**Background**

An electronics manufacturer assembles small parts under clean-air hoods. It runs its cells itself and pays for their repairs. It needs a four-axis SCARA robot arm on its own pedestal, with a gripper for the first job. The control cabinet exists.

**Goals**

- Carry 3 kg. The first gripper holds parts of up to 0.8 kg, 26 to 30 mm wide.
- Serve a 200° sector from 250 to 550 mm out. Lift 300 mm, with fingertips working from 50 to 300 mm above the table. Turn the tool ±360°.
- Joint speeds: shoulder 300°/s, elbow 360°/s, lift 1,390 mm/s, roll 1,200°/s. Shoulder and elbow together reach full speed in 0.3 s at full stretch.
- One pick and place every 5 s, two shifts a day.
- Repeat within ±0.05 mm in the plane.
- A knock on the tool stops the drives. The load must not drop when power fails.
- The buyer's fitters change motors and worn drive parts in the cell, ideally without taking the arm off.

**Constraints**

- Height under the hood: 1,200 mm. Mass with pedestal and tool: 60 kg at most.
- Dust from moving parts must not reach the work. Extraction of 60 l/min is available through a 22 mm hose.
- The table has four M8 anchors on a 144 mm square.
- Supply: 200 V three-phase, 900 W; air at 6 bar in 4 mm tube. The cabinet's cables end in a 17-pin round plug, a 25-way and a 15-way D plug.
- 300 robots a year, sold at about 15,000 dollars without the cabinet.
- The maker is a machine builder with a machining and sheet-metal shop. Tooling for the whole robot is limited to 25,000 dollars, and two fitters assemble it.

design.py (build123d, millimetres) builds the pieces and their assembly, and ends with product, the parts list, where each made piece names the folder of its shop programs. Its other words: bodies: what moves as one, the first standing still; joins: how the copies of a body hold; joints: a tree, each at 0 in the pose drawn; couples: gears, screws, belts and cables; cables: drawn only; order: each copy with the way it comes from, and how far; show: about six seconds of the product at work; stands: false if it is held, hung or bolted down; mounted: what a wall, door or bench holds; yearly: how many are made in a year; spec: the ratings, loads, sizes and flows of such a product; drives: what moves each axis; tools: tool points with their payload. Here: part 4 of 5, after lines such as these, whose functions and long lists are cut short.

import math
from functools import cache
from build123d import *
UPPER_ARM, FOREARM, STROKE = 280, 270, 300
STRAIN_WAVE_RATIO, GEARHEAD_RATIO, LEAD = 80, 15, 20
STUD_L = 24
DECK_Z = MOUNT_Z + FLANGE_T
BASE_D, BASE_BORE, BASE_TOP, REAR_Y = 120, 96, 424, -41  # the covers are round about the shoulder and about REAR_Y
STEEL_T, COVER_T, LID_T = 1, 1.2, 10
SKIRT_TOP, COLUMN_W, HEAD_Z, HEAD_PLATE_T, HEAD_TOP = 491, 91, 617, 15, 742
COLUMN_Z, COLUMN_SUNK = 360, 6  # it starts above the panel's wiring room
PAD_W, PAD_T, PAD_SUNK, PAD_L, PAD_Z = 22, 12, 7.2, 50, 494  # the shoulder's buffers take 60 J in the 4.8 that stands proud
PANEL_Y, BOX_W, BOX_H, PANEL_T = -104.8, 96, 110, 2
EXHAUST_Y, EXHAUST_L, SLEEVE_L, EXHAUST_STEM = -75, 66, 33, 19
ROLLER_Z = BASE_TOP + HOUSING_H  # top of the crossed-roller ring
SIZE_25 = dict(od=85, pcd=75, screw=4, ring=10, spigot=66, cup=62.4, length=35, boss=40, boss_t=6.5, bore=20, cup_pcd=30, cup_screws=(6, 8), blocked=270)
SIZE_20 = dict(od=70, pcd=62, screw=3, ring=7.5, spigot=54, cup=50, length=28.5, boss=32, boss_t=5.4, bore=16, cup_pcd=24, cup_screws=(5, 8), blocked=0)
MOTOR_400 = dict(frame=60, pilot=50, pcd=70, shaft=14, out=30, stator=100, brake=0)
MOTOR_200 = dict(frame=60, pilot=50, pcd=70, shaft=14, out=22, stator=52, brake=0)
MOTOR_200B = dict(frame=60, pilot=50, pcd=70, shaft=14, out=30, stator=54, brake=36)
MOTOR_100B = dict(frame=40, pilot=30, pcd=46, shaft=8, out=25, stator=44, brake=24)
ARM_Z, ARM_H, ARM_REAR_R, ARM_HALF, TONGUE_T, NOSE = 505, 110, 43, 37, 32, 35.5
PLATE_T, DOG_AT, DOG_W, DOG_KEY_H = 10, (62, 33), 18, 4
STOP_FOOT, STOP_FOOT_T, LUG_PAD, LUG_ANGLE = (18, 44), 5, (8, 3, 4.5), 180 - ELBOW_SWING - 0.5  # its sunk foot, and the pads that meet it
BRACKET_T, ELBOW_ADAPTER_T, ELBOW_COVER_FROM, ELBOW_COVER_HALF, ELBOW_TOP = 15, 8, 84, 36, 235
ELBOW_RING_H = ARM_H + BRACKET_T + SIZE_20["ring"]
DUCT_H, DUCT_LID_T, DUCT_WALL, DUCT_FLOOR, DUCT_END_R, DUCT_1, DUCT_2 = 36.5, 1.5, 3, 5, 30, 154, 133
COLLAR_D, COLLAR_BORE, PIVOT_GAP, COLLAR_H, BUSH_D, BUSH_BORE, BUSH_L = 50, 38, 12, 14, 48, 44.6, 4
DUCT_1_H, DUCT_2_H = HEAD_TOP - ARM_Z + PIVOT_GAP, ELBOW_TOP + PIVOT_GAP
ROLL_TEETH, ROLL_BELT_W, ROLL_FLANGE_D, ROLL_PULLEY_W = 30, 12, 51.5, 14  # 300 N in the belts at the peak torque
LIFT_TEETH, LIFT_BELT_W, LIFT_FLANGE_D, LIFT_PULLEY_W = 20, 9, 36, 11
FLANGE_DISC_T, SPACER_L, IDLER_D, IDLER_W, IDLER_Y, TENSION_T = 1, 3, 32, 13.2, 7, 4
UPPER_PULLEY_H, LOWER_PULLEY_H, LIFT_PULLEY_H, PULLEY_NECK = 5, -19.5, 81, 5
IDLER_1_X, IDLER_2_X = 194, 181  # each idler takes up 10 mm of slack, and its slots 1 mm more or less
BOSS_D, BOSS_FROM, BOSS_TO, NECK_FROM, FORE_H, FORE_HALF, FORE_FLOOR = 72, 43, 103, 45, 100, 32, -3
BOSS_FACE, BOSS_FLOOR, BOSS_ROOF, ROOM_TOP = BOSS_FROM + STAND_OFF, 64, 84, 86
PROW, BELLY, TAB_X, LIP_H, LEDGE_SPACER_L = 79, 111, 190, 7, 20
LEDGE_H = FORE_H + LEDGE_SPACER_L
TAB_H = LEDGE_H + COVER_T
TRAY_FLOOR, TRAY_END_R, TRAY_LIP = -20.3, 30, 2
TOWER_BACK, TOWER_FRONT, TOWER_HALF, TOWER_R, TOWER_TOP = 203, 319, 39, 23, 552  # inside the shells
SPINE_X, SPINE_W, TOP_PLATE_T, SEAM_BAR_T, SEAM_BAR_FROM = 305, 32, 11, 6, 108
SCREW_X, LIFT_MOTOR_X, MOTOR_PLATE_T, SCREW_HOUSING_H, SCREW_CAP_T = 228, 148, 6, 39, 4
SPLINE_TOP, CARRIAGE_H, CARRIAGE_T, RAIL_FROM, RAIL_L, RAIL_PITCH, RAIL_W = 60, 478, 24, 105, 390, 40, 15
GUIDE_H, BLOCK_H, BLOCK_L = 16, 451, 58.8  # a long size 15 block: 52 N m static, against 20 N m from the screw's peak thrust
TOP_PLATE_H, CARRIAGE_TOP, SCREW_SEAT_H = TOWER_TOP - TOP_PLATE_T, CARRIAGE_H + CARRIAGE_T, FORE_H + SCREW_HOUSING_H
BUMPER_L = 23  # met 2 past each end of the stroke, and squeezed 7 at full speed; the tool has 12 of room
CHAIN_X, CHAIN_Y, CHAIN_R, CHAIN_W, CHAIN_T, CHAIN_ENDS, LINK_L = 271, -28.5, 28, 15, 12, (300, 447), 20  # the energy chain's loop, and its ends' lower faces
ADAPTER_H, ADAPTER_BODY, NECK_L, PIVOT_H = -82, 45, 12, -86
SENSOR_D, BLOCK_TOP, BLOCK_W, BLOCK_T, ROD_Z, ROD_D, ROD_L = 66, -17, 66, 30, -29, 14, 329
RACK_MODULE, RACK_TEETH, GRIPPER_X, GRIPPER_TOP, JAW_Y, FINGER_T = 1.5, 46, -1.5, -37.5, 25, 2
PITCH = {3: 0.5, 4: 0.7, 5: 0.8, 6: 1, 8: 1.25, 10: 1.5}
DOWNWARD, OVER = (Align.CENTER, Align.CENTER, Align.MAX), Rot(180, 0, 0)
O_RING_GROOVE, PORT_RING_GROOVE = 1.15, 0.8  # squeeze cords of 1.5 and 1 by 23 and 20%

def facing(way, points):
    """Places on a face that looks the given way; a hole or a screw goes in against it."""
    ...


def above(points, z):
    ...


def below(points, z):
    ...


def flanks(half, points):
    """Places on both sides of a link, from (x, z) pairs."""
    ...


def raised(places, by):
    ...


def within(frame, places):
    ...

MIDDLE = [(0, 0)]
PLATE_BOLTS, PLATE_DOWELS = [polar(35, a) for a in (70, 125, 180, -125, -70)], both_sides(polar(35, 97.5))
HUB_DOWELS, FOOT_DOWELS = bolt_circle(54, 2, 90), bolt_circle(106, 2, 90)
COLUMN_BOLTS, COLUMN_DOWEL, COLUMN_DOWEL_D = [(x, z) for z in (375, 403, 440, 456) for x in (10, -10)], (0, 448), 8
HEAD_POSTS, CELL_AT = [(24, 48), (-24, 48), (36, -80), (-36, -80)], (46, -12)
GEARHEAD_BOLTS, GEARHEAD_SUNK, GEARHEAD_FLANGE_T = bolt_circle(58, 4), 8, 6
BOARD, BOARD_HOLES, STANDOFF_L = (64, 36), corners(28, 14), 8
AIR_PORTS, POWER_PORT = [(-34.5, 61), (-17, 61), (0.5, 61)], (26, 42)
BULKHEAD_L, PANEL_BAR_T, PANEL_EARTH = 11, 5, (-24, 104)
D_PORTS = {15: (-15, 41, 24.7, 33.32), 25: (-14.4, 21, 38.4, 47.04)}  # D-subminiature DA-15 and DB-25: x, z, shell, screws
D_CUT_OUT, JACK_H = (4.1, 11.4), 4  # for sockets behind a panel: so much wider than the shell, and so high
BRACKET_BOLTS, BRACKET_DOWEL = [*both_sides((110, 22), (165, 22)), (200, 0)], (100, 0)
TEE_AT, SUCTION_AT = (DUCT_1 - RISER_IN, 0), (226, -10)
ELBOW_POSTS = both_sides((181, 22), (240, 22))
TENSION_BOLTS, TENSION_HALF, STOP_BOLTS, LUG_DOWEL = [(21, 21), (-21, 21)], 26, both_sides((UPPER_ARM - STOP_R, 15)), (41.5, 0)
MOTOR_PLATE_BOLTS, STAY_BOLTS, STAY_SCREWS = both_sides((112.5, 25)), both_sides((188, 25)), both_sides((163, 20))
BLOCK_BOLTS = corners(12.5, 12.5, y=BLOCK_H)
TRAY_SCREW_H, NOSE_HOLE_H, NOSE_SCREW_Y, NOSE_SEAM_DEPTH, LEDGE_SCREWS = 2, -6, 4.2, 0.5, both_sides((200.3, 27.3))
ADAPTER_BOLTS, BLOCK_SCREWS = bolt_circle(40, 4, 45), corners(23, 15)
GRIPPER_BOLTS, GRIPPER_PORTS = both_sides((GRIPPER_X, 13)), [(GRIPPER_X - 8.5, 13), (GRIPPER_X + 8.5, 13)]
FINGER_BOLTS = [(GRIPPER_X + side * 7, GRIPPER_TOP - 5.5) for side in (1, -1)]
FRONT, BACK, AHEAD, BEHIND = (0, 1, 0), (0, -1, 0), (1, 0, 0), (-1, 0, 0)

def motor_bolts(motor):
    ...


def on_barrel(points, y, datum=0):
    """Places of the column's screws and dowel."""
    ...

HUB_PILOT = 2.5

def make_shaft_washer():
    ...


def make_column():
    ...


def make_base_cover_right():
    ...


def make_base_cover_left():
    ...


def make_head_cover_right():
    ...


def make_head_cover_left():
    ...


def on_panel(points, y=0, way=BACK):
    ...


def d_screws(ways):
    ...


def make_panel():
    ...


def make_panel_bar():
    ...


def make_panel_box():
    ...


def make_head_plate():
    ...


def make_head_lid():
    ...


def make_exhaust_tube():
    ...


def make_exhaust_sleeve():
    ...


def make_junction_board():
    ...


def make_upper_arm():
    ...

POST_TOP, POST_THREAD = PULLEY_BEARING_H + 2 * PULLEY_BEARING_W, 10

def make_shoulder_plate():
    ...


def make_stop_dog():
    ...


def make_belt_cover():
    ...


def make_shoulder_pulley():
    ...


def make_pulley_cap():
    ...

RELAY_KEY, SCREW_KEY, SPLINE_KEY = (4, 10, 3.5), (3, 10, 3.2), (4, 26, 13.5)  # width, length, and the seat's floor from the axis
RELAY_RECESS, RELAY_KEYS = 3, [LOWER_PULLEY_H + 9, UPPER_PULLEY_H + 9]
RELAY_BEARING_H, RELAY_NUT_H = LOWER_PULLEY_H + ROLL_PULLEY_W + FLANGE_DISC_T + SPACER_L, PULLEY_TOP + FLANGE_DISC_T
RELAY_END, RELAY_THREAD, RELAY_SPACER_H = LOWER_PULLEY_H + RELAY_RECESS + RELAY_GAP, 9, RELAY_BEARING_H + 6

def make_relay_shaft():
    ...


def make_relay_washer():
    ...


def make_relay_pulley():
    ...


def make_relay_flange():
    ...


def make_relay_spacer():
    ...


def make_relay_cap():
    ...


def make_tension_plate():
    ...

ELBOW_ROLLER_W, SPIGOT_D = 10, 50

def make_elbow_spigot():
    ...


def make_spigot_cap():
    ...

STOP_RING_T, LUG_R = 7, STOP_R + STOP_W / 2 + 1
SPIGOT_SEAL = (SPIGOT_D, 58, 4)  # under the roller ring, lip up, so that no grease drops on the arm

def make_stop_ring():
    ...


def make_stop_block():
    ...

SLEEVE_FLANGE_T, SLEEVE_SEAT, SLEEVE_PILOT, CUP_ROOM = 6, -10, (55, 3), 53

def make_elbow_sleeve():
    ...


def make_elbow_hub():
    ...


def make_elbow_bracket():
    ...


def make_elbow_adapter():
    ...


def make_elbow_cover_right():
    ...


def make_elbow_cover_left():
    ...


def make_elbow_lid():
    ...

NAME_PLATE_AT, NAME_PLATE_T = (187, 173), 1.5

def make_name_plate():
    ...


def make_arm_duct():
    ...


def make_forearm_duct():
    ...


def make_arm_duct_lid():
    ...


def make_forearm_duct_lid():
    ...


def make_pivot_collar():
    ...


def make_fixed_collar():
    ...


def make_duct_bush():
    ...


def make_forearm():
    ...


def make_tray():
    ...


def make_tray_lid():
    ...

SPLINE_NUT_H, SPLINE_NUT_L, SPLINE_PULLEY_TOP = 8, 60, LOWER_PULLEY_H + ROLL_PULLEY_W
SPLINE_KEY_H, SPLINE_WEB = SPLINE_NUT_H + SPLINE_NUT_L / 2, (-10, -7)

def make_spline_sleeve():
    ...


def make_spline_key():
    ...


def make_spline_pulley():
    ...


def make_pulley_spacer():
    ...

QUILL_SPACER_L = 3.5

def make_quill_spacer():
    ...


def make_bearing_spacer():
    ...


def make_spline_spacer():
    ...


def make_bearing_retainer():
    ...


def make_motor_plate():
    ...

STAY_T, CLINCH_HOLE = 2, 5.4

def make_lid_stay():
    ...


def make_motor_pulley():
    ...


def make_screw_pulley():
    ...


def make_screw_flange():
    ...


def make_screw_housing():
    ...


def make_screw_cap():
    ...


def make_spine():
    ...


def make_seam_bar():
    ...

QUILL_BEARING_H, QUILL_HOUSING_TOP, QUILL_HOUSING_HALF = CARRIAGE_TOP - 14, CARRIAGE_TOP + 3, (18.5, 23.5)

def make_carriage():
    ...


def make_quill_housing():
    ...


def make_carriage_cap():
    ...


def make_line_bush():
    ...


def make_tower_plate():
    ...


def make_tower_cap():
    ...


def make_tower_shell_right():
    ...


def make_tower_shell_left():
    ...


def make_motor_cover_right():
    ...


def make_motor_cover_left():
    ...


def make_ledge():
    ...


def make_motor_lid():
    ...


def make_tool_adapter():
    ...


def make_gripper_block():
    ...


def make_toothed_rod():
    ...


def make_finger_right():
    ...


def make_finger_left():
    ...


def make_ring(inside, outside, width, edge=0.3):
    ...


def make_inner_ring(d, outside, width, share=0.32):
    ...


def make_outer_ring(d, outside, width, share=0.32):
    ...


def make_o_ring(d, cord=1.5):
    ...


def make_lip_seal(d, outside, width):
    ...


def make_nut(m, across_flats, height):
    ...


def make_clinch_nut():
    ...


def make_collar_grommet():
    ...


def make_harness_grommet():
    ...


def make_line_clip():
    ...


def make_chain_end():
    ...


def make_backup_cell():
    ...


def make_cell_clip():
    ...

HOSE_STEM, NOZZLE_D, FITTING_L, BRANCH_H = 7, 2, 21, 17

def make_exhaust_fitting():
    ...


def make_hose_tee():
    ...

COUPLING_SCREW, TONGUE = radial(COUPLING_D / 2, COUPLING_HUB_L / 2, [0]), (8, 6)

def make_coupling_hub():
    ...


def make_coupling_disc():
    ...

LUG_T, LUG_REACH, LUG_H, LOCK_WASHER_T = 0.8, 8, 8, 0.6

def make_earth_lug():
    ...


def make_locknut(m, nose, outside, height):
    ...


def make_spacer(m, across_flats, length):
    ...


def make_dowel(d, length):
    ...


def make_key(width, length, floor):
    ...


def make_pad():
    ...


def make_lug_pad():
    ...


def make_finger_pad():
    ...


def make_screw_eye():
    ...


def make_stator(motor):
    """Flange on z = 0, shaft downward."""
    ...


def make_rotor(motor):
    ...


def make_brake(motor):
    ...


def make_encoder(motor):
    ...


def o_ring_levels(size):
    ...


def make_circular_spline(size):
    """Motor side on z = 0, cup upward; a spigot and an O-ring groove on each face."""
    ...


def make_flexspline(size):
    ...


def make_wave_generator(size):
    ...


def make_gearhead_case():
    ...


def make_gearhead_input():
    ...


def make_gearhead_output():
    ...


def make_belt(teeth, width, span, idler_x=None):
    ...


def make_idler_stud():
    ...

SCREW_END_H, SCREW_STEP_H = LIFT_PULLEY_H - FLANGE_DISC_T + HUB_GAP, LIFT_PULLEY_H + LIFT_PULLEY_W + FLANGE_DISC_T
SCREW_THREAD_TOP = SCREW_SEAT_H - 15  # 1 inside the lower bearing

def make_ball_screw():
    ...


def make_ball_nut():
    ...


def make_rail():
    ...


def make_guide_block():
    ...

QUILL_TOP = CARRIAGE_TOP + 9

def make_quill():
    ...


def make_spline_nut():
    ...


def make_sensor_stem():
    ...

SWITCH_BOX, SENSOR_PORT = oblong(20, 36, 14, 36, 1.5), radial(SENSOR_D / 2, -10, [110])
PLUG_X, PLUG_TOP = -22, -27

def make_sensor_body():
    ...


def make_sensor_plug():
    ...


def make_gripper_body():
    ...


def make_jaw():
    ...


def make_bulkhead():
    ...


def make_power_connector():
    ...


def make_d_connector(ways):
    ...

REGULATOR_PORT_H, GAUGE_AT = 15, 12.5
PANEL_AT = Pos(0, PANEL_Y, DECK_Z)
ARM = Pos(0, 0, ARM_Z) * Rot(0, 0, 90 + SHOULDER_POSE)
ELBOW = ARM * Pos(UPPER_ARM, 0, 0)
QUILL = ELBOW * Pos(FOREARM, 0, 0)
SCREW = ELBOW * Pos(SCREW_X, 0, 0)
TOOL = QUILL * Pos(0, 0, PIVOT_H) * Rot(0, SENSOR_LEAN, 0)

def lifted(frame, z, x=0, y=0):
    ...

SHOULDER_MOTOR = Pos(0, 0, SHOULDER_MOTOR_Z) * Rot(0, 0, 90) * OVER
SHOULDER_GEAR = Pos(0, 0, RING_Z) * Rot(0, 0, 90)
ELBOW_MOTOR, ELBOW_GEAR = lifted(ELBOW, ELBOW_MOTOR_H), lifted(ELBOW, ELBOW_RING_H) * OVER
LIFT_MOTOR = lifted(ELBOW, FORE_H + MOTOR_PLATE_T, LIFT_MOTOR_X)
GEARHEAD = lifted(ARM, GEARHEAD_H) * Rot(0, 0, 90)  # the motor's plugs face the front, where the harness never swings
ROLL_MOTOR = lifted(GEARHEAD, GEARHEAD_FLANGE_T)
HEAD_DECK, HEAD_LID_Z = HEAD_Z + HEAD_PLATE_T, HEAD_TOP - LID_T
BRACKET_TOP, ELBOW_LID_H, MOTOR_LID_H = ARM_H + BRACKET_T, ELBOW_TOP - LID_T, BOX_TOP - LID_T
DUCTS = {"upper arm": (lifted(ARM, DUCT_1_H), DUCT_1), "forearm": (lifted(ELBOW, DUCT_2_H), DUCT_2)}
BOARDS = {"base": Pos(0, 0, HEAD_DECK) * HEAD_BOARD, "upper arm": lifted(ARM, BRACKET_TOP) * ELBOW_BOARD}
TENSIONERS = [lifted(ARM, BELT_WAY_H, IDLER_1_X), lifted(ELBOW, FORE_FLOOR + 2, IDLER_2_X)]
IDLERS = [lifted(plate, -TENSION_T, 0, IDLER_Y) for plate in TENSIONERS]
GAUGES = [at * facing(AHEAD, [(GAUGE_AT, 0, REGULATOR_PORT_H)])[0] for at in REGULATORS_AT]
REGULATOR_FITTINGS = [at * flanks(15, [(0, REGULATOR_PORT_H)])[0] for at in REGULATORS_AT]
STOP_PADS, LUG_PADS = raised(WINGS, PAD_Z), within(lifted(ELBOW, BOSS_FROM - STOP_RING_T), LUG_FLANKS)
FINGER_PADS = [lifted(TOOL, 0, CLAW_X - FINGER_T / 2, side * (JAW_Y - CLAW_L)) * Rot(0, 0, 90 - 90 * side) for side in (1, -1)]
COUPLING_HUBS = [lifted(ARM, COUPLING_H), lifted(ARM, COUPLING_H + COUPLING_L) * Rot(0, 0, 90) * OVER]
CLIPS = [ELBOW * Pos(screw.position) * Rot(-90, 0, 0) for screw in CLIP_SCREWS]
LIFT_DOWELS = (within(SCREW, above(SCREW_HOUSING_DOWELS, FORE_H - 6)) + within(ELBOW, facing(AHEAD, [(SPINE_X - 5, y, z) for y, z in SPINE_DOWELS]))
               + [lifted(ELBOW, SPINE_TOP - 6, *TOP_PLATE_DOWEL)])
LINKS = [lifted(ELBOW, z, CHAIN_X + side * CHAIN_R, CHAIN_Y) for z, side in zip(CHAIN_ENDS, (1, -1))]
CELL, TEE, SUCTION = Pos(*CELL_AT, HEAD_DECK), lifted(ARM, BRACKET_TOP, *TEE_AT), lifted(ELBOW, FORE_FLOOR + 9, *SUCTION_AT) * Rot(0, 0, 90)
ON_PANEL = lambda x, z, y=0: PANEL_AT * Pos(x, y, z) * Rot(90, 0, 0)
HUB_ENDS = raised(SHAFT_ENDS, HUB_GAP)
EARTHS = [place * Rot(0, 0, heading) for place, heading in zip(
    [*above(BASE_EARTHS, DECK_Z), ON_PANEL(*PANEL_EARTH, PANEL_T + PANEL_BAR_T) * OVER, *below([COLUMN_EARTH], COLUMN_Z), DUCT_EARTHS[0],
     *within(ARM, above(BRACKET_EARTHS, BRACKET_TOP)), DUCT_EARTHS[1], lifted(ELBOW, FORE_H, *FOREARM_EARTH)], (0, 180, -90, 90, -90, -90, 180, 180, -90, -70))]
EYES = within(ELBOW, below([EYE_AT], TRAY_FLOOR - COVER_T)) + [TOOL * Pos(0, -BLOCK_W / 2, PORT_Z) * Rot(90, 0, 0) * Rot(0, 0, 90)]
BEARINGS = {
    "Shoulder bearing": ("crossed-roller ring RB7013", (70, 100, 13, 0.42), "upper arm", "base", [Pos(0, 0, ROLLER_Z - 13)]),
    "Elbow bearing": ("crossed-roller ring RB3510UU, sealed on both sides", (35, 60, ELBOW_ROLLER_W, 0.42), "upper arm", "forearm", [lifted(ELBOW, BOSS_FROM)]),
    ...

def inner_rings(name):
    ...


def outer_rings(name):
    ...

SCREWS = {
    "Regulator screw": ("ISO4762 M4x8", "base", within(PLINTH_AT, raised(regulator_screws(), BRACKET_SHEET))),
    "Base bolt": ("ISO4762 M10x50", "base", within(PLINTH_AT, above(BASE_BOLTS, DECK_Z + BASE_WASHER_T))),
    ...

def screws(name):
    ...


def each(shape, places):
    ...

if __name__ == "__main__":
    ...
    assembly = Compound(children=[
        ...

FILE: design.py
        SHOULDER_GEAR * make_circular_spline(SIZE_25),  # Shoulder circular spline
        SHOULDER_GEAR * make_flexspline(SIZE_25),  # Shoulder flexspline
        SHOULDER_GEAR * make_wave_generator(SIZE_25),  # Shoulder wave generator
        *each(make_o_ring(SIZE_25["spigot"]), [lifted(SHOULDER_GEAR, z) for z in o_ring_levels(SIZE_25)]),  # Shoulder O-ring
        SHOULDER_MOTOR * make_stator(MOTOR_400),  # Shoulder stator
        SHOULDER_MOTOR * make_rotor(MOTOR_400),  # Shoulder rotor
        SHOULDER_MOTOR * make_encoder(MOTOR_400),  # Shoulder encoder
        *each(make_shaft_washer(), [*HUB_ENDS, lifted(ARM, POST_TOP)]),  # Shaft washer
        *each(make_ring(4.3, 8, LOCK_WASHER_T, 0), EARTHS),  # Earth lock washer
        *each(make_earth_lug(), raised(EARTHS, LOCK_WASHER_T)),  # Earth lug
        Pos(0, 0, COLUMN_Z) * make_column(),  # Column
        *each(make_dowel(COLUMN_DOWEL_D, 20), on_barrel([COLUMN_DOWEL], 9.5 - BASE_D / 2)),  # Column dowel
        *each(make_pad(), STOP_PADS),  # Stop pad
        Pos(0, 0, DECK_Z) * make_base_cover_right(),  # Base cover right
        Pos(0, 0, DECK_Z) * make_base_cover_left(),  # Base cover left
        PANEL_AT * make_panel(),  # Panel
        lifted(PANEL_AT, 0, 0, PANEL_T) * make_panel_bar(),  # Panel bar
        PANEL_AT * make_panel_box(),  # Panel box
        *each(make_bulkhead(), [ON_PANEL(x, z) for x, z in AIR_PORTS]),  # Air bulkhead
        *each(make_nut(8, 13, 4), [ON_PANEL(x, z, PANEL_T + 4) for x, z in AIR_PORTS]),  # Bulkhead nut
        ON_PANEL(*POWER_PORT) * make_power_connector(),  # Power connector
        ON_PANEL(*POWER_PORT, PANEL_T + 4) * make_nut(20, 24, 4),  # Connector nut
        ON_PANEL(*D_PORTS[15][:2], PANEL_T) * make_d_connector(15),  # Tool connector
        ON_PANEL(*D_PORTS[25][:2], PANEL_T) * make_d_connector(25),  # Encoder connector
        *each(make_spacer(3, 5, JACK_H), within(PANEL_AT, on_panel(d_screws(15) + d_screws(25)))),  # Connector screw
        Pos(0, 0, HEAD_Z) * make_head_plate(),  # Head plate
        *each(make_spacer(4, 7, HEAD_LID_Z - HEAD_DECK), above(HEAD_POSTS, HEAD_DECK) + within(ARM, above(ELBOW_POSTS, BRACKET_TOP))),  # Lid spacer
        Pos(0, 0, HEAD_LID_Z) * make_head_lid(),  # Head lid
        Pos(0, 0, HEAD_Z) * make_head_cover_right(),  # Head cover right
        Pos(0, 0, HEAD_Z) * make_head_cover_left(),  # Head cover left
        Pos(0, EXHAUST_Y, HEAD_TOP) * make_exhaust_tube(),  # Exhaust tube
        Pos(0, EXHAUST_Y, HEAD_TOP + EXHAUST_L) * make_exhaust_sleeve(),  # Exhaust sleeve
        Pos(0, EXHAUST_Y, HEAD_LID_Z) * make_exhaust_fitting(),  # Exhaust fitting
        TEE * make_hose_tee(),  # Hose tee
        SUCTION * make_hose_tee(),  # Suction fitting
        Pos(0, 0, HEAD_Z) * make_harness_grommet(),  # Harness grommet
        CELL * make_cell_clip(),  # Cell clip
        CELL * make_backup_cell(),  # Backup cell
        *each(make_spacer(3, 5.5, STANDOFF_L), [board * place for board in BOARDS.values() for place in above(BOARD_HOLES, 0)]),  # Board spacer
        *each(make_junction_board(), raised(BOARDS.values(), STANDOFF_L)),  # Junction board
        GEARHEAD * make_gearhead_case(),  # Gearhead case
        GEARHEAD * make_gearhead_input(),  # Gearhead input
        GEARHEAD * make_gearhead_output(),  # Gearhead output
        ROLL_MOTOR * make_stator(MOTOR_100B),  # Roll stator
        ROLL_MOTOR * make_rotor(MOTOR_100B),  # Roll rotor
        ROLL_MOTOR * make_brake(MOTOR_100B),  # Roll brake
        ROLL_MOTOR * make_encoder(MOTOR_100B),  # Roll encoder
        ARM * make_upper_arm(),  # Upper arm
        ARM * make_shoulder_plate(),  # Shoulder plate
        ARM * make_stop_dog(),  # Stop dog
        lifted(ARM, TONGUE_T) * make_stop_block(),  # Stop block
        *each(make_dowel(6, 16), within(ARM, above(PLATE_DOWELS, -8))),  # Plate dowel
        *each(make_dowel(6, 20), above(HUB_DOWELS, ROLLER_Z - HUB_PILOT - 10)),  # Hub dowel
        *each(make_dowel(6, 16), within(ARM, above(FOOT_DOWELS, -PLATE_T - 7))),  # Foot dowel
        ARM * make_belt_cover(),  # Belt cover
        ARM * make_shoulder_pulley(),  # Shoulder pulley
        ARM * make_pulley_cap(),  # Pulley cap
        *each(make_coupling_hub(), COUPLING_HUBS),  # Coupling hub
        COUPLING_HUBS[0] * make_coupling_disc(),  # Coupling disc
        lifted(ARM, UPPER_PULLEY_H + 1.5) * make_belt(ROLL_TEETH, ROLL_BELT_W, UPPER_ARM, IDLER_1_X),  # Arm belt
        *each(make_tension_plate(), TENSIONERS),  # Tension plate
        *each(make_idler_stud(), IDLERS),  # Idler stud
        *each(make_ring(10.1, IDLER_D, IDLER_W), raised(IDLERS, -IDLER_W - 0.3)),  # Idler roller
        ELBOW * make_relay_shaft(),  # Relay shaft
        *each(make_key(*RELAY_KEY), [lifted(ELBOW, z) for z in RELAY_KEYS]),  # Relay key
        *each(make_relay_pulley(), [lifted(ELBOW, z) for z in (LOWER_PULLEY_H, UPPER_PULLEY_H)]),  # Relay pulley
        *each(make_relay_flange(), [lifted(ELBOW, z + ROLL_PULLEY_W) for z in (LOWER_PULLEY_H, UPPER_PULLEY_H)]),  # Relay flange
        lifted(ELBOW, RELAY_SPACER_H) * make_relay_spacer(),  # Relay spacer
        lifted(ELBOW, LOWER_PULLEY_H) * make_relay_washer(),  # Relay washer
        *each(make_locknut(12, 17, 22, 4), [lifted(ELBOW, RELAY_NUT_H), lifted(SCREW, SCREW_SEAT_H - 16) * OVER]),  # Locknut M12
        ELBOW * make_relay_cap(),  # Relay cap
        lifted(ELBOW, TONGUE_T) * make_elbow_spigot(),  # Elbow spigot
        lifted(ELBOW, BOSS_FROM + ELBOW_ROLLER_W) * make_spigot_cap(),  # Spigot cap
        lifted(ELBOW, BOSS_FROM - STOP_RING_T) * make_stop_ring(),  # Stop ring
        lifted(ELBOW, BOSS_FROM - STOP_RING_T) * make_lip_seal(*SPIGOT_SEAL),  # Spigot seal
        *each(make_lug_pad(), LUG_PADS),  # Lug pad
        lifted(ELBOW, BOSS_FROM - STOP_RING_T + 0.5, *LUG_DOWEL) * make_dowel(8, 20),  # Lug dowel
        lifted(ELBOW, BOSS_ROOF) * make_elbow_hub(),  # Elbow hub
        lifted(ELBOW, ARM_H) * make_elbow_sleeve(),  # Elbow sleeve
        lifted(ELBOW, BOSS_ROOF + 2) * make_lip_seal(35, 47, 7),  # Elbow seal
        lifted(ARM, ARM_H) * make_elbow_bracket(),  # Elbow bracket
        lifted(ARM, ARM_H - 7, *BRACKET_DOWEL) * make_dowel(5, 16),  # Bracket dowel
        lifted(ELBOW, ARM_H + PORT_RING_GROOVE / 2) * make_o_ring(SLEEVE_PILOT[0], 1),  # Sleeve O-ring
        ELBOW_GEAR * make_circular_spline(SIZE_20),  # Elbow circular spline
        ELBOW_GEAR * make_flexspline(SIZE_20),  # Elbow flexspline
        ELBOW_GEAR * make_wave_generator(SIZE_20),  # Elbow wave generator
        *each(make_o_ring(SIZE_20["spigot"]), [lifted(ELBOW_GEAR, z) for z in o_ring_levels(SIZE_20)]),  # Elbow O-ring
        lifted(ELBOW, ELBOW_RING_H) * make_elbow_adapter(),  # Elbow adapter
        ELBOW_MOTOR * make_stator(MOTOR_200),  # Elbow stator
        ELBOW_MOTOR * make_rotor(MOTOR_200),  # Elbow rotor
        ELBOW_MOTOR * make_encoder(MOTOR_200),  # Elbow encoder
        lifted(ARM, ELBOW_LID_H) * make_elbow_lid(),  # Elbow lid
        lifted(ARM, ARM_H) * make_elbow_cover_right(),  # Elbow cover right
        lifted(ARM, ARM_H) * make_elbow_cover_left(),  # Elbow cover left
        *each(make_name_plate(), [lifted(ARM, NAME_PLATE_AT[1], NAME_PLATE_AT[0], side * (ELBOW_COVER_HALF + COVER_T)) * Rot(-90 * side, 0, 0) for side in (1, -1)]),  # Name plate
        *each(make_duct_bush(), [Pos(0, 0, HEAD_TOP), lifted(ELBOW, ELBOW_TOP)]),  # Duct bush
        *each(make_pivot_collar(), [frame for frame, _ in DUCTS.values()]),  # Pivot collar
        *each(make_fixed_collar(), [lifted(frame, 0, length) for frame, length in DUCTS.values()]),  # Fixed collar
        *each(make_collar_grommet(), [lifted(frame, 0, length) for frame, length in DUCTS.values()]),  # Collar grommet
        *each(make_ring(COLLAR_BORE - 1.4, COLLAR_BORE, DUCT_FLOOR), [lifted(frame, 0, x) for frame, length in DUCTS.values() for x in (0, length)]),  # Window liner
        lifted(ARM, DUCT_1_H) * make_arm_duct(),  # Arm duct
        lifted(ARM, DUCT_1_H + DUCT_H) * make_arm_duct_lid(),  # Arm duct lid
        lifted(ELBOW, DUCT_2_H) * make_forearm_duct(),  # Forearm duct
        lifted(ELBOW, DUCT_2_H + DUCT_H) * make_forearm_duct_lid(),  # Forearm duct lid
        ELBOW * make_forearm(),  # Forearm
        ELBOW * make_tray(),  # Tray
        lifted(ELBOW, TRAY_FLOOR) * make_tray_lid(),  # Tray lid
        *each(make_screw_eye(), EYES),  # Screw eye
        lifted(ELBOW, LOWER_PULLEY_H + 1.5) * make_belt(ROLL_TEETH, ROLL_BELT_W, FOREARM, IDLER_2_X),  # Forearm belt
        QUILL * make_spline_sleeve(),  # Spline sleeve
        lifted(QUILL, SPLINE_NUT_H) * make_spline_nut(),  # Spline nut
        lifted(QUILL, SPLINE_KEY_H) * make_spline_key(),  # Spline key
        QUILL * make_spline_pulley(),  # Spline pulley
        lifted(QUILL, SPLINE_PULLEY_TOP) * make_pulley_spacer(),  # Pulley spacer
        lifted(QUILL, 7) * make_bearing_spacer(),  # Bearing spacer
        lifted(QUILL, 7) * make_spline_spacer(),  # Spline spacer
        lifted(QUILL, SPLINE_TOP) * make_bearing_retainer(),  # Bearing retainer
        QUILL * make_quill(),  # Quill
        lifted(QUILL, CARRIAGE_TOP) * make_quill_spacer(),  # Quill spacer
        lifted(QUILL, CARRIAGE_TOP + QUILL_SPACER_L) * make_locknut(17, 24, 28, 5),  # Locknut M17
        lifted(ELBOW, FORE_H) * make_motor_plate(),  # Motor plate
        lifted(ELBOW, FORE_H + MOTOR_PLATE_T) * make_lid_stay(),  # Lid stay
        *each(make_clinch_nut(), within(ELBOW, below(STAY_SCREWS, MOTOR_LID_H - STAY_T))),  # Stay nut
        LIFT_MOTOR * make_stator(MOTOR_200B),  # Lift stator
        LIFT_MOTOR * make_rotor(MOTOR_200B),  # Lift rotor
        LIFT_MOTOR * make_brake(MOTOR_200B),  # Lift brake
        LIFT_MOTOR * make_encoder(MOTOR_200B),  # Lift encoder
        lifted(LIFT_MOTOR, -MOTOR_200B["out"]) * make_motor_pulley(),  # Motor pulley
        lifted(ELBOW, LIFT_PULLEY_H + 1, LIFT_MOTOR_X) * make_belt(LIFT_TEETH, LIFT_BELT_W, SCREW_X - LIFT_MOTOR_X),  # Lift belt
        lifted(SCREW, LIFT_PULLEY_H) * make_screw_pulley(),  # Screw pulley
        *each(make_screw_flange(), [lifted(SCREW, LIFT_PULLEY_H + dz) for dz in (-FLANGE_DISC_T, LIFT_PULLEY_W)]),  # Screw flange
        lifted(SCREW, LIFT_PULLEY_H + LIFT_PULLEY_W / 2) * make_key(*SCREW_KEY),  # Screw key
        SCREW * make_ball_screw(),  # Ball screw
        lifted(SCREW, CARRIAGE_H) * make_ball_nut(),  # Ball nut
        lifted(SCREW, FORE_H) * make_screw_housing(),  # Screw housing
        lifted(SCREW, SCREW_SEAT_H) * make_screw_cap(),  # Screw cap
        *each(make_ring(19, 28, BUMPER_L, 1), [lifted(SCREW, z) for z in (SCREW_SEAT_H + SCREW_CAP_T, TOP_PLATE_H - BUMPER_L)]),  # Lift bumper
        lifted(ELBOW, 0, SPINE_X) * make_spine(),  # Spine
        lifted(ELBOW, 0, SPINE_X) * make_rail(),  # Rail
        lifted(ELBOW, BLOCK_H, SPINE_X) * make_guide_block(),  # Guide block
        lifted(QUILL, CARRIAGE_H) * make_carriage(),  # Carriage
        lifted(QUILL, QUILL_BEARING_H) * make_quill_housing(),  # Quill housing
        lifted(QUILL, QUILL_HOUSING_TOP) * make_carriage_cap(),  # Carriage cap
        lifted(QUILL, QUILL_TOP) * make_line_bush(),  # Line bush
        *each(make_line_clip(), CLIPS),  # Line clip
        *each(make_chain_end(), LINKS),  # Chain end
        *each(make_dowel(5, 12), LIFT_DOWELS),  # Lift dowel
        lifted(ELBOW, TOP_PLATE_H) * make_tower_plate(),  # Tower plate
        lifted(ELBOW, 0, TOWER_BACK) * make_seam_bar(),  # Seam bar
        ELBOW * make_tower_shell_right(),  # Tower shell right
        ELBOW * make_tower_shell_left(),  # Tower shell left
        lifted(ELBOW, TOWER_TOP) * make_tower_cap(),  # Tower cap
        ELBOW * make_motor_cover_right(),  # Motor cover right
        ELBOW * make_motor_cover_left(),  # Motor cover left
        *each(make_ledge(), [lifted(ELBOW, LEDGE_H), lifted(ELBOW, TAB_H) * OVER]),  # Ledge
        *each(make_spacer(3, 5.5, LEDGE_SPACER_L), within(ELBOW, above(LEDGE_SCREWS, FORE_H))),  # Ledge spacer
        lifted(ELBOW, MOTOR_LID_H) * make_motor_lid(),  # Motor lid
        lifted(QUILL, ADAPTER_H) * make_tool_adapter(),  # Tool adapter
        lifted(QUILL, PIVOT_H) * make_sensor_stem(),  # Sensor stem
        TOOL * make_sensor_body(),  # Sensor body
        TOOL * make_gripper_block(),  # Gripper block
        lifted(TOOL, PLUG_TOP, PLUG_X, BLOCK_W / 2) * make_sensor_plug(),  # Sensor plug
        lifted(TOOL, ROD_Z) * make_toothed_rod(),  # Toothed rod
        TOOL * make_gripper_body(),  # Gripper body
        *each(make_o_ring(3, 1), within(TOOL, above(GRIPPER_PORTS, GRIPPER_TOP + PORT_RING_GROOVE / 2))),  # Port O-ring
        *each(make_jaw(), [TOOL, lifted(TOOL, 0, 2 * GRIPPER_X) * Rot(0, 0, 180)]),  # Gripper jaw
        lifted(TOOL, 0, 0, JAW_Y) * make_finger_right(),  # Finger right
        lifted(TOOL, 0, 0, -JAW_Y) * make_finger_left(),  # Finger left
        *each(make_finger_pad(), FINGER_PADS),  # Finger pad
        *inner_rings("Shoulder bearing"),  # Shoulder bearing inner
        *outer_rings("Shoulder bearing"),  # Shoulder bearing outer

        *inner_rings("Elbow bearing"),  # Elbow bearing inner
        *outer_rings("Elbow bearing"),  # Elbow bearing outer
        *inner_rings("Hub bearing"),  # Hub bearing inner
        *outer_rings("Hub bearing"),  # Hub bearing outer
        *inner_rings("Pulley bearing"),  # Pulley bearing inner
        *outer_rings("Pulley bearing"),  # Pulley bearing outer
        *inner_rings("Relay top bearing"),  # Relay top bearing inner
        *outer_rings("Relay top bearing"),  # Relay top bearing outer
        *inner_rings("Relay bearing"),  # Relay bearing inner
        *outer_rings("Relay bearing"),  # Relay bearing outer
        *inner_rings("Spline bearing"),  # Spline bearing inner
        *outer_rings("Spline bearing"),  # Spline bearing outer
        *inner_rings("Quill bearing"),  # Quill bearing inner
        *outer_rings("Quill bearing"),  # Quill bearing outer
        *inner_rings("Thrust bearing"),  # Thrust bearing inner
        *outer_rings("Thrust bearing"),  # Thrust bearing outer
        *inner_rings("Screw top bearing"),  # Screw top bearing inner
        *outer_rings("Screw top bearing"),  # Screw top bearing outer
        *screws("Regulator screw"),  # Regulator screw
        *screws("Base bolt"),  # Base bolt
        *screws("Shoulder cup screw"),  # Shoulder cup screw
        *screws("Shoulder ring screw"),  # Shoulder ring screw
        *screws("Shoulder motor screw"),  # Shoulder motor screw
        *screws("Shoulder shaft screw"),  # Shoulder shaft screw
        *screws("Clamp screw"),  # Clamp screw
        *screws("Hub screw"),  # Hub screw
        *screws("Column screw"),  # Column screw
        *screws("Panel foot screw"),  # Panel foot screw
        *screws("Earth screw"),  # Earth screw
        *screws("Panel box screw"),  # Panel box screw
        *screws("Head screw"),  # Head screw
        *screws("Gearhead screw"),  # Gearhead screw
        *screws("Roll motor screw"),  # Roll motor screw
        *screws("Pulley set screw"),  # Pulley set screw
        *screws("Gearhead set screw"),  # Gearhead set screw
        *screws("Pulley cap screw"),  # Pulley cap screw
        *screws("Post screw"),  # Post screw
        *screws("Relay end screw"),  # Relay end screw
        *screws("Head board screw"),  # Head board screw
        *screws("Head lid screw"),  # Head lid screw
        *screws("Base cover screw"),  # Base cover screw
        *screws("Head cover screw"),  # Head cover screw
        *screws("Foot screw"),  # Foot screw
        *screws("Plate screw"),  # Plate screw
        *screws("Dog screw"),  # Dog screw
        *screws("Belt cover screw"),  # Belt cover screw
        *screws("Arm tension screw"),  # Arm tension screw
        *screws("Relay cap screw"),  # Relay cap screw
        *screws("Spigot screw"),  # Spigot screw
        *screws("Spigot cap screw"),  # Spigot cap screw
        *screws("Bracket screw"),  # Bracket screw
        *screws("Elbow ring screw"),  # Elbow ring screw
        *screws("Elbow motor screw"),  # Elbow motor screw
        *screws("Elbow shaft screw"),  # Elbow shaft screw
        *screws("Elbow board screw"),  # Elbow board screw
        *screws("Elbow lid screw"),  # Elbow lid screw
        *screws("Elbow cover screw"),  # Elbow cover screw
        *screws("Arm pivot screw"),  # Arm pivot screw
        *screws("Arm duct screw"),  # Arm duct screw
        *screws("Arm duct lid screw"),  # Arm duct lid screw
        *screws("Stop ring screw"),  # Stop ring screw
        *screws("Elbow cup screw"),  # Elbow cup screw
        *screws("Retainer screw"),  # Retainer screw
        *screws("Spline pulley screw"),  # Spline pulley screw
        *screws("Forearm tension screw"),  # Forearm tension screw
        *screws("Screw cap screw"),  # Screw cap screw
        *screws("Screw housing screw"),  # Screw housing screw
        *screws("Screw end screw"),  # Screw end screw
        *screws("Lift shaft screw"),  # Lift shaft screw
        *screws("Lift motor screw"),  # Lift motor screw
        *screws("Motor plate screw"),  # Motor plate screw
        *screws("Stay screw"),  # Stay screw
        *screws("Rail screw"),  # Rail screw
        *screws("Spine screw"),  # Spine screw
        *screws("Carriage screw"),  # Carriage screw
        *screws("Carriage cap screw"),  # Carriage cap screw
        *screws("Ball nut screw"),  # Ball nut screw
        *screws("Tower plate screw"),  # Tower plate screw
        *screws("Seam bar screw"),  # Seam bar screw
        *screws("Tower screw"),  # Tower screw
        *screws("Tower cap screw"),  # Tower cap screw
        *screws("Tray screw"),  # Tray screw
        *screws("Gauge hole screw"),  # Gauge hole screw
        *screws("Ledge screw"),  # Ledge screw
        *screws("Stop block screw"),  # Stop block screw
        *screws("Bracket earth screw"),  # Bracket earth screw
        *screws("Forearm earth screw"),  # Forearm earth screw
        *screws("Panel earth screw"),  # Panel earth screw
        *screws("Column earth screw"),  # Column earth screw
        *screws("Arm duct earth screw"),  # Arm duct earth screw
        *screws("Forearm duct earth screw"),  # Forearm duct earth screw
        *screws("Clip screw"),  # Clip screw
        *screws("Fixed link screw"),  # Fixed link screw
        *screws("Moving link screw"),  # Moving link screw
        *screws("Cell clip screw"),  # Cell clip screw
        *screws("Adapter set screw"),  # Adapter set screw
        *screws("Tray lid screw"),  # Tray lid screw
        *screws("Motor lid screw"),  # Motor lid screw
        *screws("Motor cover screw"),  # Motor cover screw
        *screws("Forearm pivot screw"),  # Forearm pivot screw
        *screws("Forearm duct screw"),  # Forearm duct screw
        *screws("Forearm duct lid screw"),  # Forearm duct lid screw
        *screws("Adapter clamp screw"),  # Adapter clamp screw
        *screws("Adapter screw"),  # Adapter screw
        *screws("Block screw"),  # Block screw
        *screws("Rod set screw"),  # Rod set screw
        *screws("Gripper screw"),  # Gripper screw
        *screws("Right finger screw"),  # Right finger screw
        *screws("Left finger screw"),  # Left finger screw
    ])


# ================================================================ the product
IVORY, WHITE, BLACK = "#d9d0bc paint", "white paint", "black paint"
CAST, PLATE, SHEET, STEEL, MILD, C45 = "aluminium A356", "aluminium 6061-T6", "aluminium 5052-H32", "steel DC01", "mild steel S235", "steel C45"
MADE = {
    (MILD, WHITE): ["Foot plate", "Post", "Top plate"],
    (CAST, IVORY): ["Base", "Upper arm", "Forearm"],
    ("aluminium 6063-T6", IVORY): ["Column"],
    (STEEL, IVORY): ["Base cover right", "Base cover left", "Head cover right", "Head cover left", "Panel", "Panel bar", "Panel box", "Belt cover"],
    (SHEET, IVORY): ["Elbow cover right", "Elbow cover left", "Arm duct lid", "Forearm duct lid", "Tray lid", "Tower shell right", "Tower shell left", "Tower cap",
                     "Motor cover right", "Motor cover left", "Ledge"],
    (PLATE, IVORY): ["Head plate", "Head lid", "Shoulder plate", "Elbow bracket", "Elbow lid", "Arm duct", "Forearm duct", "Pivot collar", "Fixed collar", "Tray", "Motor lid"],
    (PLATE, "aluminium"): ["Gear housing", "Shoulder adapter", "Shoulder pulley", "Relay pulley", "Relay cap", "Elbow adapter", "Bearing spacer", "Motor plate", "Motor pulley",
                           "Screw pulley", "Screw housing", "Spine", "Seam bar", "Carriage", "Tower plate", "Spline pulley", "Quill housing"],
    (PLATE, "black anodised"): ["Tool adapter", "Gripper block"],
    (C45, "blackened steel"): ["Clamp ring", "Output shaft", "Hub flange", "Stop dog", "Relay shaft", "Relay spacer", "Elbow spigot", "Stop ring", "Elbow sleeve", "Elbow hub", "Spline sleeve", "Spline spacer",
                               "Pulley cap", "Pulley spacer", "Quill spacer", "Spline key"],
    (C45, "zinc steel"): ["Stop block"],
    (C45, "steel"): ["Toothed rod"],
    ("spring steel", "blackened steel"): ["Shaft washer"],
    (MILD, "zinc steel"): ["Tension plate", "Spigot cap", "Screw cap", "Relay washer"],
    (STEEL, "zinc steel"): ["Relay flange", "Screw flange", "Bearing retainer", "Carriage cap", "Lid stay"],
    (STEEL, BLACK): ["Regulator bracket"],
    ("stainless steel 304", "stainless steel"): ["Finger right", "Finger left"],
    ("stainless steel 303", "chrome"): ["Exhaust tube", "Exhaust sleeve"],
    ("acetal (POM)", "white plastic"): ["Duct bush", "Line bush"],
    ("acrylic", "white plastic"): ["Name plate"],
    ("FR4", "green plastic"): ["Junction board"],
}


def xyz(vector):
    return [round(value, 3) for value in vector]


def threads(male, d, places, length, pitch=None):
    """Threads that run in against each place's z."""
    return [{"male": male, "d": d, "pitch": pitch or PITCH[d], "from": xyz(place.position), "to": xyz((place * Pos(0, 0, -length)).position)} for place in places]


def bought(name, material, finish, grams, *listed):
    return {"bought": name, "material": material, "finish": finish, "grams": grams, **({"threads": sum(listed, [])} if listed else {})}


def standard(name, finish="steel"):
    return {"bought": name, "finish": finish}


def servo(axis, name, motor, *grams):
    """The parts of one motor; grams of stator, rotor, encoder and brake."""
    end = [threads(False, 5, below(MIDDLE, -motor["out"]), 12.5)] if motor["shaft"] > 10 else []
    parts = {"stator": ("aluminium", BLACK), "rotor": ("steel", "steel"), "encoder": ("PBT", "black plastic"), "brake": ("steel", BLACK)}
    return {f"{axis} {part}": bought(name, *looks, mass, *(end if part == "rotor" else [])) for (part, looks), mass in zip(parts.items(), grams)}


def strain_wave(axis, size, *grams):
    name = f"strain wave reducer, cup-type component set, size {size}, {STRAIN_WAVE_RATIO}:1"
    return {f"{axis} {part}": bought(name, "steel", "steel", mass) for part, mass in zip(("circular spline", "flexspline", "wave generator"), grams)}


def locknut(size, m, height, grams):
    return bought(f"bearing locknut DIN 981 KM{size}, M{m} x 1", "steel", "blackened steel", grams, threads(False, m, above(MIDDLE, height), height, 1))


def spacer(m, length, grams):
    return bought(f"hexagon spacer M{m} x {length}, male and female", "steel", "zinc steel", grams, threads(True, m, above(MIDDLE, 0), 1.5 * m), threads(False, m, above(MIDDLE, length), min(10, length - 1.5)))


GEARHEAD_NAME, SCREW_NAME, SPLINE_NAME = f"planetary gearbox, 42 mm, {GEARHEAD_RATIO}:1", f"ball screw 16 x {LEAD} with flanged nut", "ball spline 20, hollow shaft with sealed cylindrical nut"
GUIDE_NAME, IDLER_NAME, SENSOR_NAME = "linear guide, size 15, rail with long block", "stud-type belt idler 32 x 13, M5, on ball bearings", "pneumatic collision sensor 66 with 24 V switch"
GRIPPER_NAME, REGULATOR_NAME, GAUGE_NAME = "pneumatic parallel gripper, twin air cylinder 12, stroke 6", "miniature air regulator M5, 7 bar", "pressure gauge 29, 10 bar"
COUPLING_NAME = "Oldham coupling 30 x 33, bores 12, 15 N m"
BOUGHT = {
    **servo("Shoulder", "AC servo motor 200 V 400 W with absolute encoder", MOTOR_400, 1150, 400, 150),
    **servo("Elbow", "AC servo motor 200 V 200 W with absolute encoder", MOTOR_200, 650, 250, 120),
    **servo("Lift", "AC servo motor 200 V 200 W with 24 V brake and absolute encoder", MOTOR_200B, 650, 270, 120, 450),
    **servo("Roll", "AC servo motor 200 V 100 W with 24 V brake and absolute encoder", MOTOR_100B, 330, 110, 70, 200),
    **strain_wave("Shoulder", 25, 240, 60, 120),
    **strain_wave("Elbow", 20, 150, 40, 90),
    "Gearhead case": bought(GEARHEAD_NAME, "steel", "steel", 420, threads(False, 4, above(motor_bolts(MOTOR_100B), GEARHEAD_FLANGE_T), GEARHEAD_FLANGE_T + 3)),
    "Gearhead input": bought(GEARHEAD_NAME, "steel", "steel", 70),
    "Gearhead output": bought(GEARHEAD_NAME, "steel", "steel", 110),
    "Ball screw": bought(SCREW_NAME, "steel", "steel", 660, threads(False, 5, below(MIDDLE, SCREW_END_H), 12), threads(True, 12, above(MIDDLE, SCREW_THREAD_TOP), SCREW_THREAD_TOP - SCREW_STEP_H, 1)),
    "Ball nut": bought(SCREW_NAME, "steel", "steel", 190),
    "Quill": bought(SPLINE_NAME, "steel", "steel", 930, threads(True, 17, above(MIDDLE, QUILL_TOP), 10, 1)),
    "Spline nut": bought(SPLINE_NAME, "steel", "steel", 200),
    "Rail": bought(GUIDE_NAME, "steel", "steel", 370),
    "Guide block": bought(GUIDE_NAME, "steel", "steel", 92, threads(False, 3, facing(BEHIND, [(-GUIDE_H, y, z - BLOCK_H) for y, z in BLOCK_BOLTS]), 5)),
    "Idler stud": bought(IDLER_NAME, "steel", "steel", 10, threads(True, 5, below(MIDDLE, 0), TENSION_T - 0.2)),
    "Idler roller": bought(IDLER_NAME, "steel", "steel", 45),
    "Arm belt": bought("high-torque timing belt 720-5GT-12", "rubber CR", "black rubber", 35),
    "Forearm belt": bought("high-torque timing belt 700-5GT-12", "rubber CR", "black rubber", 34),
    "Lift belt": bought("high-torque timing belt 260-5GT-9", "rubber CR", "black rubber", 9),
    "Coupling hub": bought(COUPLING_NAME, "aluminium", "aluminium", 18, threads(False, 5, COUPLING_SCREW, 9)),
    "Coupling disc": bought(COUPLING_NAME, "acetal (POM)", "black plastic", 7),
    "Relay key": bought("parallel key DIN 6885 A 4 x 4 x 10", "steel", "steel", 1),
    "Screw key": bought("parallel key DIN 6885 A 3 x 3 x 10", "steel", "steel", 0.6),
    "Locknut M12": locknut(1, 12, 4, 7),
    "Locknut M17": locknut(3, 17, 5, 13),
    "Shoulder seal": bought("shaft seal 75 x 90 x 8, NBR", "rubber NBR", "black rubber", 22),
    "Motor seal": bought("shaft seal 17 x 28 x 6, NBR", "rubber NBR", "black rubber", 4),
    "Elbow seal": bought("shaft seal 35 x 47 x 7, NBR", "rubber NBR", "black rubber", 8),
    "Spigot seal": bought("shaft seal {} x {} x {}, NBR".format(*SPIGOT_SEAL), "rubber NBR", "black rubber", 4),
    "Shoulder O-ring": standard(f"ORING {SIZE_25['spigot']}x1.5", "black rubber"),
    "Elbow O-ring": standard(f"ORING {SIZE_20['spigot']}x1.5", "black rubber"),
    "Port O-ring": standard("ORING 3x1", "black rubber"),
    "Sleeve O-ring": standard(f"ORING {SLEEVE_PILOT[0]}x1", "black rubber"),
    "Stop pad": bought(f"urethane bumper strip {PAD_W} x {PAD_T} x {PAD_L}, 95 Shore A", "rubber", "black rubber", 15),
    "Lug pad": bought(f"urethane bumper strip {LUG_PAD[0]} x {LUG_PAD[1]} x {LUG_PAD[2]}, 95 Shore A", "rubber", "black rubber", 0.13),
    "Finger pad": bought("urethane edge trim 8 x 6.5 for 2 mm sheet, 14 long, 60 Shore A", "rubber", "#e6e0d0 rubber", 0.7),
    "Lift bumper": bought(f"urethane bumper ring 19 x 28 x {BUMPER_L}, 90 Shore A", "rubber", "amber rubber", 9),
    "Column dowel": standard(f"ISO2338 {COLUMN_DOWEL_D}x20"),
    "Housing dowel": standard("ISO2338 5x12"),
    "Lift dowel": standard("ISO2338 5x12"),
    "Lug dowel": standard("ISO2338 8x20"),
    "Plate dowel": standard("ISO2338 6x16"),
    "Hub dowel": standard("ISO2338 6x20"),
    "Foot dowel": standard("ISO2338 6x16"),
    "Bracket dowel": standard("ISO2338 5x16"),
    "Anchor stud": standard(f"ROD M8x{STUD_L}"),
    "Anchor nut": standard("ISO4032 M8"),
    "Stay nut": standard("CLINCH M4"),
    "Window liner": bought("edge grommet strip, nylon, cut to length", "PA6", "white plastic", 0.3),
    "Collar grommet": bought(f"split multi-cable grommet, round {COLLAR_BORE}, nine ways, with strain relief", "TPE", "black rubber", 12),
    "Harness grommet": bought("split multi-cable grommet 38 x 15, ten ways, with strain relief", "TPE", "black rubber", 9),
    "Line clip": bought("cable P-clip 10, nylon, M3", "PA6", "black plastic", 0.6),
    "Chain end": bought(f"end link of an energy chain {CHAIN_W} x {CHAIN_T}, R{CHAIN_R}, 255 long", "PA6", "black plastic", 2),
    "Backup cell": bought("primary lithium thionyl chloride cell ER14505, 3.6 V 2400 mAh, with lead and plug", "steel", "violet plastic", 19),
    "Cell clip": bought("clip for an AA cell, nylon, M3", "PA6", "white plastic", 1.5),
    "Exhaust fitting": bought("push-in fitting, female M16 x 1.5, for 8 mm tube", "brass", "nickel", 25, threads(False, 16, above(MIDDLE, 0), 12, 1.5)),
    **{name: bought(f"push-in run tee M10 x 1 for 8 mm tube, with a {NOZZLE_D} mm orifice in its stem", "PBT", "black plastic", 14, threads(True, 10, above(MIDDLE, 0), HOSE_STEM, 1))
       for name in ("Hose tee", "Suction fitting")},
    "Connector screw": bought(f"D-subminiature jack post M3, {JACK_H} high, for the plug's locking screw", "brass", "nickel", 0.8, threads(True, 3, above(MIDDLE, 0), 4.5)),
    "Earth lug": bought("ring cable lug M4 for the earth wire", "copper", "tin", 0.8),
    "Earth lock washer": bought("toothed lock washer DIN 6798 A 4.3", "steel", "zinc steel", 0.2),
    "Anchor washer": bought("washer ISO 7093 8", "steel", "zinc steel", 6),
    "Base washer": bought("washer DIN 6340 10", "steel", "zinc steel", 16),
    "Lid spacer": spacer(4, HEAD_LID_Z - HEAD_DECK, 31),
    "Board spacer": spacer(3, STANDOFF_L, 1.5),
    "Ledge spacer": spacer(3, LEDGE_SPACER_L, 3.5),
    "Screw eye": bought("screw eye M3", "steel", "zinc steel", 1, threads(True, 3, above(MIDDLE, 0), 6)),
    "Air bulkhead": bought("bulkhead union M8 for 4 mm tube", "brass", "nickel", 7, threads(True, 8, above(MIDDLE, 0), BULKHEAD_L)),
    "Bulkhead nut": standard("ISO4035 M8"),
    "Power connector": bought("round connector M20, 17 pins, 250 V 9 A", "zinc", "black plastic", 45, threads(True, 20, above(MIDDLE, 0), 15, 1.5)),
    "Connector nut": bought("jam nut M20 x 1.5", "brass", "nickel", 6, threads(False, 20, above(MIDDLE, 4), 4, 1.5)),
    **{name: bought(f"D-subminiature socket, {ways} ways", "steel", "black plastic", grams, threads(False, 3, above([(side * D_PORTS[ways][3] / 2, 0) for side in (1, -1)], 0), 4))
       for name, ways, grams in (("Tool connector", 15, 9), ("Encoder connector", 25, 13))},
    "Regulator": bought(REGULATOR_NAME, "zinc", "grey paint", 60, threads(False, 5, flanks(15, [(0, REGULATOR_PORT_H)]) + facing(AHEAD, [(GAUGE_AT, 0, REGULATOR_PORT_H)]), 6)),
    "Regulator knob": bought(REGULATOR_NAME, "acetal (POM)", "black plastic", 18, threads(True, 22, above(MIDDLE, 0), 8, 1)),
    "Throttle": bought("in-line throttle for 4 mm tube", "PBT", "black plastic", 3),
    "Regulator nut": bought("panel nut M22 x 1", "acetal (POM)", "black plastic", 1, threads(False, 22, above(MIDDLE, 4), 4, 1)),
    "Gauge": bought(GAUGE_NAME, "steel", BLACK, 22, threads(True, 5, above(MIDDLE, 0), 4)),
    "Gauge dial": bought(GAUGE_NAME, "aluminium", WHITE, 3),
    "Air fitting": bought("push-in fitting M5 for 4 mm tube", "brass", "nickel", 3, threads(True, 5, above(MIDDLE, 0), 4)),
    "Sensor stem": bought(SENSOR_NAME, "aluminium", "black anodised", 40, threads(False, 3, above(ADAPTER_BOLTS, ADAPTER_H - PIVOT_H), 6)),
    "Sensor body": bought(SENSOR_NAME, "aluminium", "black anodised", 140, threads(False, 4, below(BLOCK_SCREWS, BLOCK_TOP), 7), threads(False, 5, SENSOR_PORT, 6)),
    "Sensor plug": bought("two-pole plug and socket on an adhesive base, 24 V", "PA6", "white plastic", 1.5),
    "Gripper body": bought(GRIPPER_NAME, "aluminium", "black anodised", 50),
    "Gripper jaw": bought(GRIPPER_NAME, "steel", "steel", 14, threads(False, 3, facing(FRONT, [(x, JAW_Y, z) for x, z in FINGER_BOLTS]), 4)),
    **{name: standard(size) for name, (size, _, _) in SCREWS.items()},
}
for name, (designation, sizes, *_) in BEARINGS.items():
    for ring, make in (("inner", make_inner_ring), ("outer", make_outer_ring)):
        BOUGHT[f"{name} {ring}"] = standard(designation) if designation.startswith("BEARING") else bought(designation, "steel", "steel", round(0.0065 * make(*sizes).volume))
PIECES = {name: {"folder": name.lower().replace(" ", "_"), "material": material, "finish": finish} for (material, finish), names in MADE.items() for name in names}
PIECES["Head lid"]["threads"] = threads(False, 16, above([(0, EXHAUST_Y)], LID_T), LID_T, 1.5)
PIECES["Exhaust tube"]["threads"] = threads(True, 16, above(MIDDLE, -3), EXHAUST_STEM - 3, 1.5) + threads(True, 16, above(MIDDLE, EXHAUST_L + 11), 8, 1.5)
PIECES["Elbow bracket"]["threads"] = threads(False, 10, above([TEE_AT], BRACKET_T), BRACKET_T, 1)
PIECES["Forearm"]["threads"] = threads(False, 10, below([SUCTION_AT], FORE_FLOOR), 9, 1)
PIECES["Exhaust sleeve"]["threads"] = threads(False, 16, below(MIDDLE, 0), 13, 1.5)


def copies(*names):
    """A name stands for its first copy, and (name, first, last) for a run of them."""
    runs = [(name, 1, 1) if isinstance(name, str) else name for name in names]
    return [f"{name}-{i}" for name, *span in runs for i in range(span[0], span[-1] + 1)]


def motor_parts(axis, brake=False):
    return [f"{axis} {part}" for part in ("stator", "rotor", "encoder", "brake")[:3 + brake]]


BODIES = {
    "base": copies("Base"),
    "upper arm": copies("Upper arm", "Output shaft", "Hub flange", "Shoulder flexspline", "Shoulder plate", "Stop dog", "Stop block", ("Plate dowel", 1, 2), ("Hub dowel", 1, 2), ("Foot dowel", 1, 2),
                        "Belt cover", "Arm belt", "Tension plate", "Idler stud", ("Shaft washer", 5), "Hose tee", "Sleeve O-ring",
                        "Relay cap", "Elbow spigot", "Spigot cap", "Elbow sleeve", "Elbow seal", "Elbow bracket", "Bracket dowel", "Elbow circular spline", ("Elbow O-ring", 1, 2),
                        "Elbow adapter", "Elbow stator", "Elbow encoder", "Elbow lid", "Elbow cover right", "Elbow cover left", ("Name plate", 1, 2), ("Duct bush", 2), "Pivot collar",
                        "Fixed collar", "Arm duct", "Arm duct lid", "Collar grommet", ("Window liner", 1, 2), ("Earth lug", 6, 8), ("Earth lock washer", 6, 8),
                        ("Lid spacer", 5, 8), ("Board spacer", 5, 8), ("Junction board", 2)),
    "forearm": copies("Forearm", "Stop ring", "Spigot seal", "Elbow hub", "Elbow flexspline", ("Pivot collar", 2), ("Fixed collar", 2), "Forearm duct", "Forearm duct lid", "Tray", "Tray lid", "Screw eye",
                      "Forearm belt", ("Tension plate", 2), ("Idler stud", 2), "Bearing spacer", "Bearing retainer", "Motor plate", "Lid stay", "Lift stator", "Lift brake", "Lift encoder",
                      "Lift belt", "Screw housing", "Screw cap", ("Lift bumper", 1, 2), "Spine", "Rail", "Tower plate", "Seam bar", "Tower shell right", "Tower shell left", "Tower cap",
                      "Motor cover right", "Motor cover left", ("Ledge", 1, 2), ("Ledge spacer", 1, 2), "Motor lid", ("Stay nut", 1, 2), ("Collar grommet", 2), ("Window liner", 3, 4),
                      ("Earth lug", 9, 10), ("Earth lock washer", 9, 10), ("Lug pad", 1, 2), "Lug dowel", ("Lift dowel", 1, 5), ("Line clip", 1, 3), "Chain end", "Suction fitting"),
    "carriage": copies("Carriage", "Quill housing", "Carriage cap", ("Chain end", 2), "Guide block", "Ball nut"),
    "quill": copies("Quill", "Quill spacer", "Locknut M17", "Line bush", "Tool adapter", "Sensor stem"),
    "tool": copies("Gripper block", "Sensor body", "Sensor plug", "Toothed rod", "Gripper body", ("Port O-ring", 1, 2), ("Air fitting", 3, 5), ("Screw eye", 2)),
    "right jaw": copies("Gripper jaw", "Finger right", "Finger pad"),
    "left jaw": copies(("Gripper jaw", 2), "Finger left", ("Finger pad", 2)),
    "shoulder rotor": copies("Shoulder rotor", "Shoulder wave generator", "Shaft washer"),
    "elbow rotor": copies("Elbow rotor", "Elbow wave generator", ("Shaft washer", 2)),
    "lift rotor": copies("Lift rotor", "Motor pulley", ("Shaft washer", 3)),
    "screw": copies("Ball screw", "Screw pulley", ("Screw flange", 1, 2), "Screw key", ("Locknut M12", 2), ("Shaft washer", 4)),
    "roll rotor": copies("Roll rotor", "Gearhead input"),
    "shoulder pulley": copies("Shoulder pulley", "Pulley cap", ("Coupling hub", 1, 2), "Coupling disc", "Gearhead output"),
    "relay": copies("Relay shaft", ("Relay key", 1, 2), ("Relay pulley", 1, 2), ("Relay flange", 1, 2), "Relay spacer", "Relay washer", "Locknut M12"),
    "spline": copies("Spline sleeve", "Spline nut", "Spline key", "Spline spacer", "Pulley spacer", "Spline pulley"),
    "arm idler": copies("Idler roller"),
    "forearm idler": copies(("Idler roller", 2)),
}
for name, (_, _, inner, outer, places) in BEARINGS.items():
    BODIES[inner] += copies((f"{name} inner", 1, len(places)))
    BODIES[outer] += copies((f"{name} outer", 1, len(places)))
for name, (_, body, places) in SCREWS.items():
    BODIES[body] += copies((name, 1, len(places)))

UP, DOWN = (0, 0, 1), (0, 0, -1)
OUTWARD, INWARD = BEHIND, AHEAD


def way_of(frame, way=UP):
    return xyz((frame * Pos(way)).position - frame.position)


def joint(name, on, moves, frame, kind="hinge", axis=UP, **more):
    return {"name": name, "type": kind, "on": on, "moves": moves, "at": xyz(frame.position), "axis": way_of(frame, axis), **more}


def couple(follows, drive, follower, driver, **how):
    return {"follows": follows, "drive": drive, "between": copies(follower, driver), **how}


def drive(name, axis, rated, peak, speed, **more):
    return {"joint": name, "by": copies(f"{axis} stator", f"{axis} rotor"), "rated": rated, "peak": peak, "speed": speed, **more}


# ---------------------------------------------------------------- order of assembly
def put(*names, way=UP, travel=60):
    return [{"put": copies(*names), "from": list(way), "travel": travel}]


def stack(*names, **how):
    return [step for name in names for step in put(name, **how)]


def fit(name, copy=1, **how):
    return put((f"{name} inner", copy), (f"{name} outer", copy), **how)


def wind(belt):
    return [{"put": copies(belt), "in_place": "wound"}]


def tighten(*names, travel=None):
    """One step for each kind of screw and each way that it comes from."""
    steps = []
    for name in names:
        size, _, places = SCREWS[name]
        ways = {}
        for i, place in enumerate(places):
            ways.setdefault(tuple(way_of(place)), []).append((name, i + 1))
        for way, some in ways.items():
            steps += put(*some, way=way, travel=travel or int(size.split("x")[1]) + 8)
    return steps


def group(name, *parts, way=UP, travel=120):
    return [{"group": name, "steps": sum(parts, [])}, {"put": [f"@{name}"], "from": list(way), "travel": travel}]


def regulator(i):
    return group(f"regulator {i}", put(("Regulator bracket", i)), put(("Regulator", i), ("Regulator knob", i), travel=80), put(("Regulator nut", i), way=DOWN, travel=80),
                 put(("Gauge", i), ("Gauge dial", i), way=way_of(GAUGES[i - 1])), put(("Air fitting", i), way=way_of(REGULATOR_FITTINGS[i - 1])), way=BEHIND)


def tensioner(i, screw):
    return group(f"tensioner {i}", put(("Tension plate", i)), put(("Idler stud", i), ("Idler roller", i), way=DOWN), way=DOWN) + tighten(screw)


def cable_duct(i, link, lug):
    return (put(("Duct bush", i), ("Fixed collar", i)) + put(("Collar grommet", i))
            + group(f"duct {i}", put(f"{link} duct"), stack(("Window liner", 2 * i - 1, 2 * i), ("Pivot collar", i), way=DOWN), tighten(f"{link} pivot screw"))
            + tighten(f"{link} duct screw") + earth(lug, lug, f"{link} duct earth screw")
            + put(f"{link} duct lid") + tighten(f"{link} duct lid screw"))


def board(i, screw):
    return put(("Board spacer", 4 * i - 3, 4 * i)) + put(("Junction board", i)) + tighten(screw) + put(("Lid spacer", 4 * i - 3, 4 * i))


def earth(first, last, screw):
    return stack(("Earth lock washer", first, last), ("Earth lug", first, last), way=way_of(EARTHS[first - 1])) + tighten(screw)


def motor_cover(i, side, way):
    return group(f"motor cover {side}", put(f"Motor cover {side}"), put(("Ledge", i), way=OUTWARD), way=way, travel=60)


def halves(cover, right):
    return put(f"{cover} right", way=right, travel=90) + put(f"{cover} left", way=[-c for c in right], travel=90)


PEDESTAL_STEPS = (stack("Foot plate", "Post", "Top plate", ("Anchor stud", 1, 4), ("Anchor washer", 1, 4), ("Anchor nut", 1, 4), travel=30)
                  + regulator(1) + regulator(2) + tighten("Regulator screw") + put(("Throttle", 1, 2), way=BACK))
# The foot dowels are pressed in on the bench, down to a ring anvil under the flange's rim
HUB_STEPS = group("hub flange", stack("Hub flange", ("Foot dowel", 1, 2)), travel=60) + tighten("Hub screw")
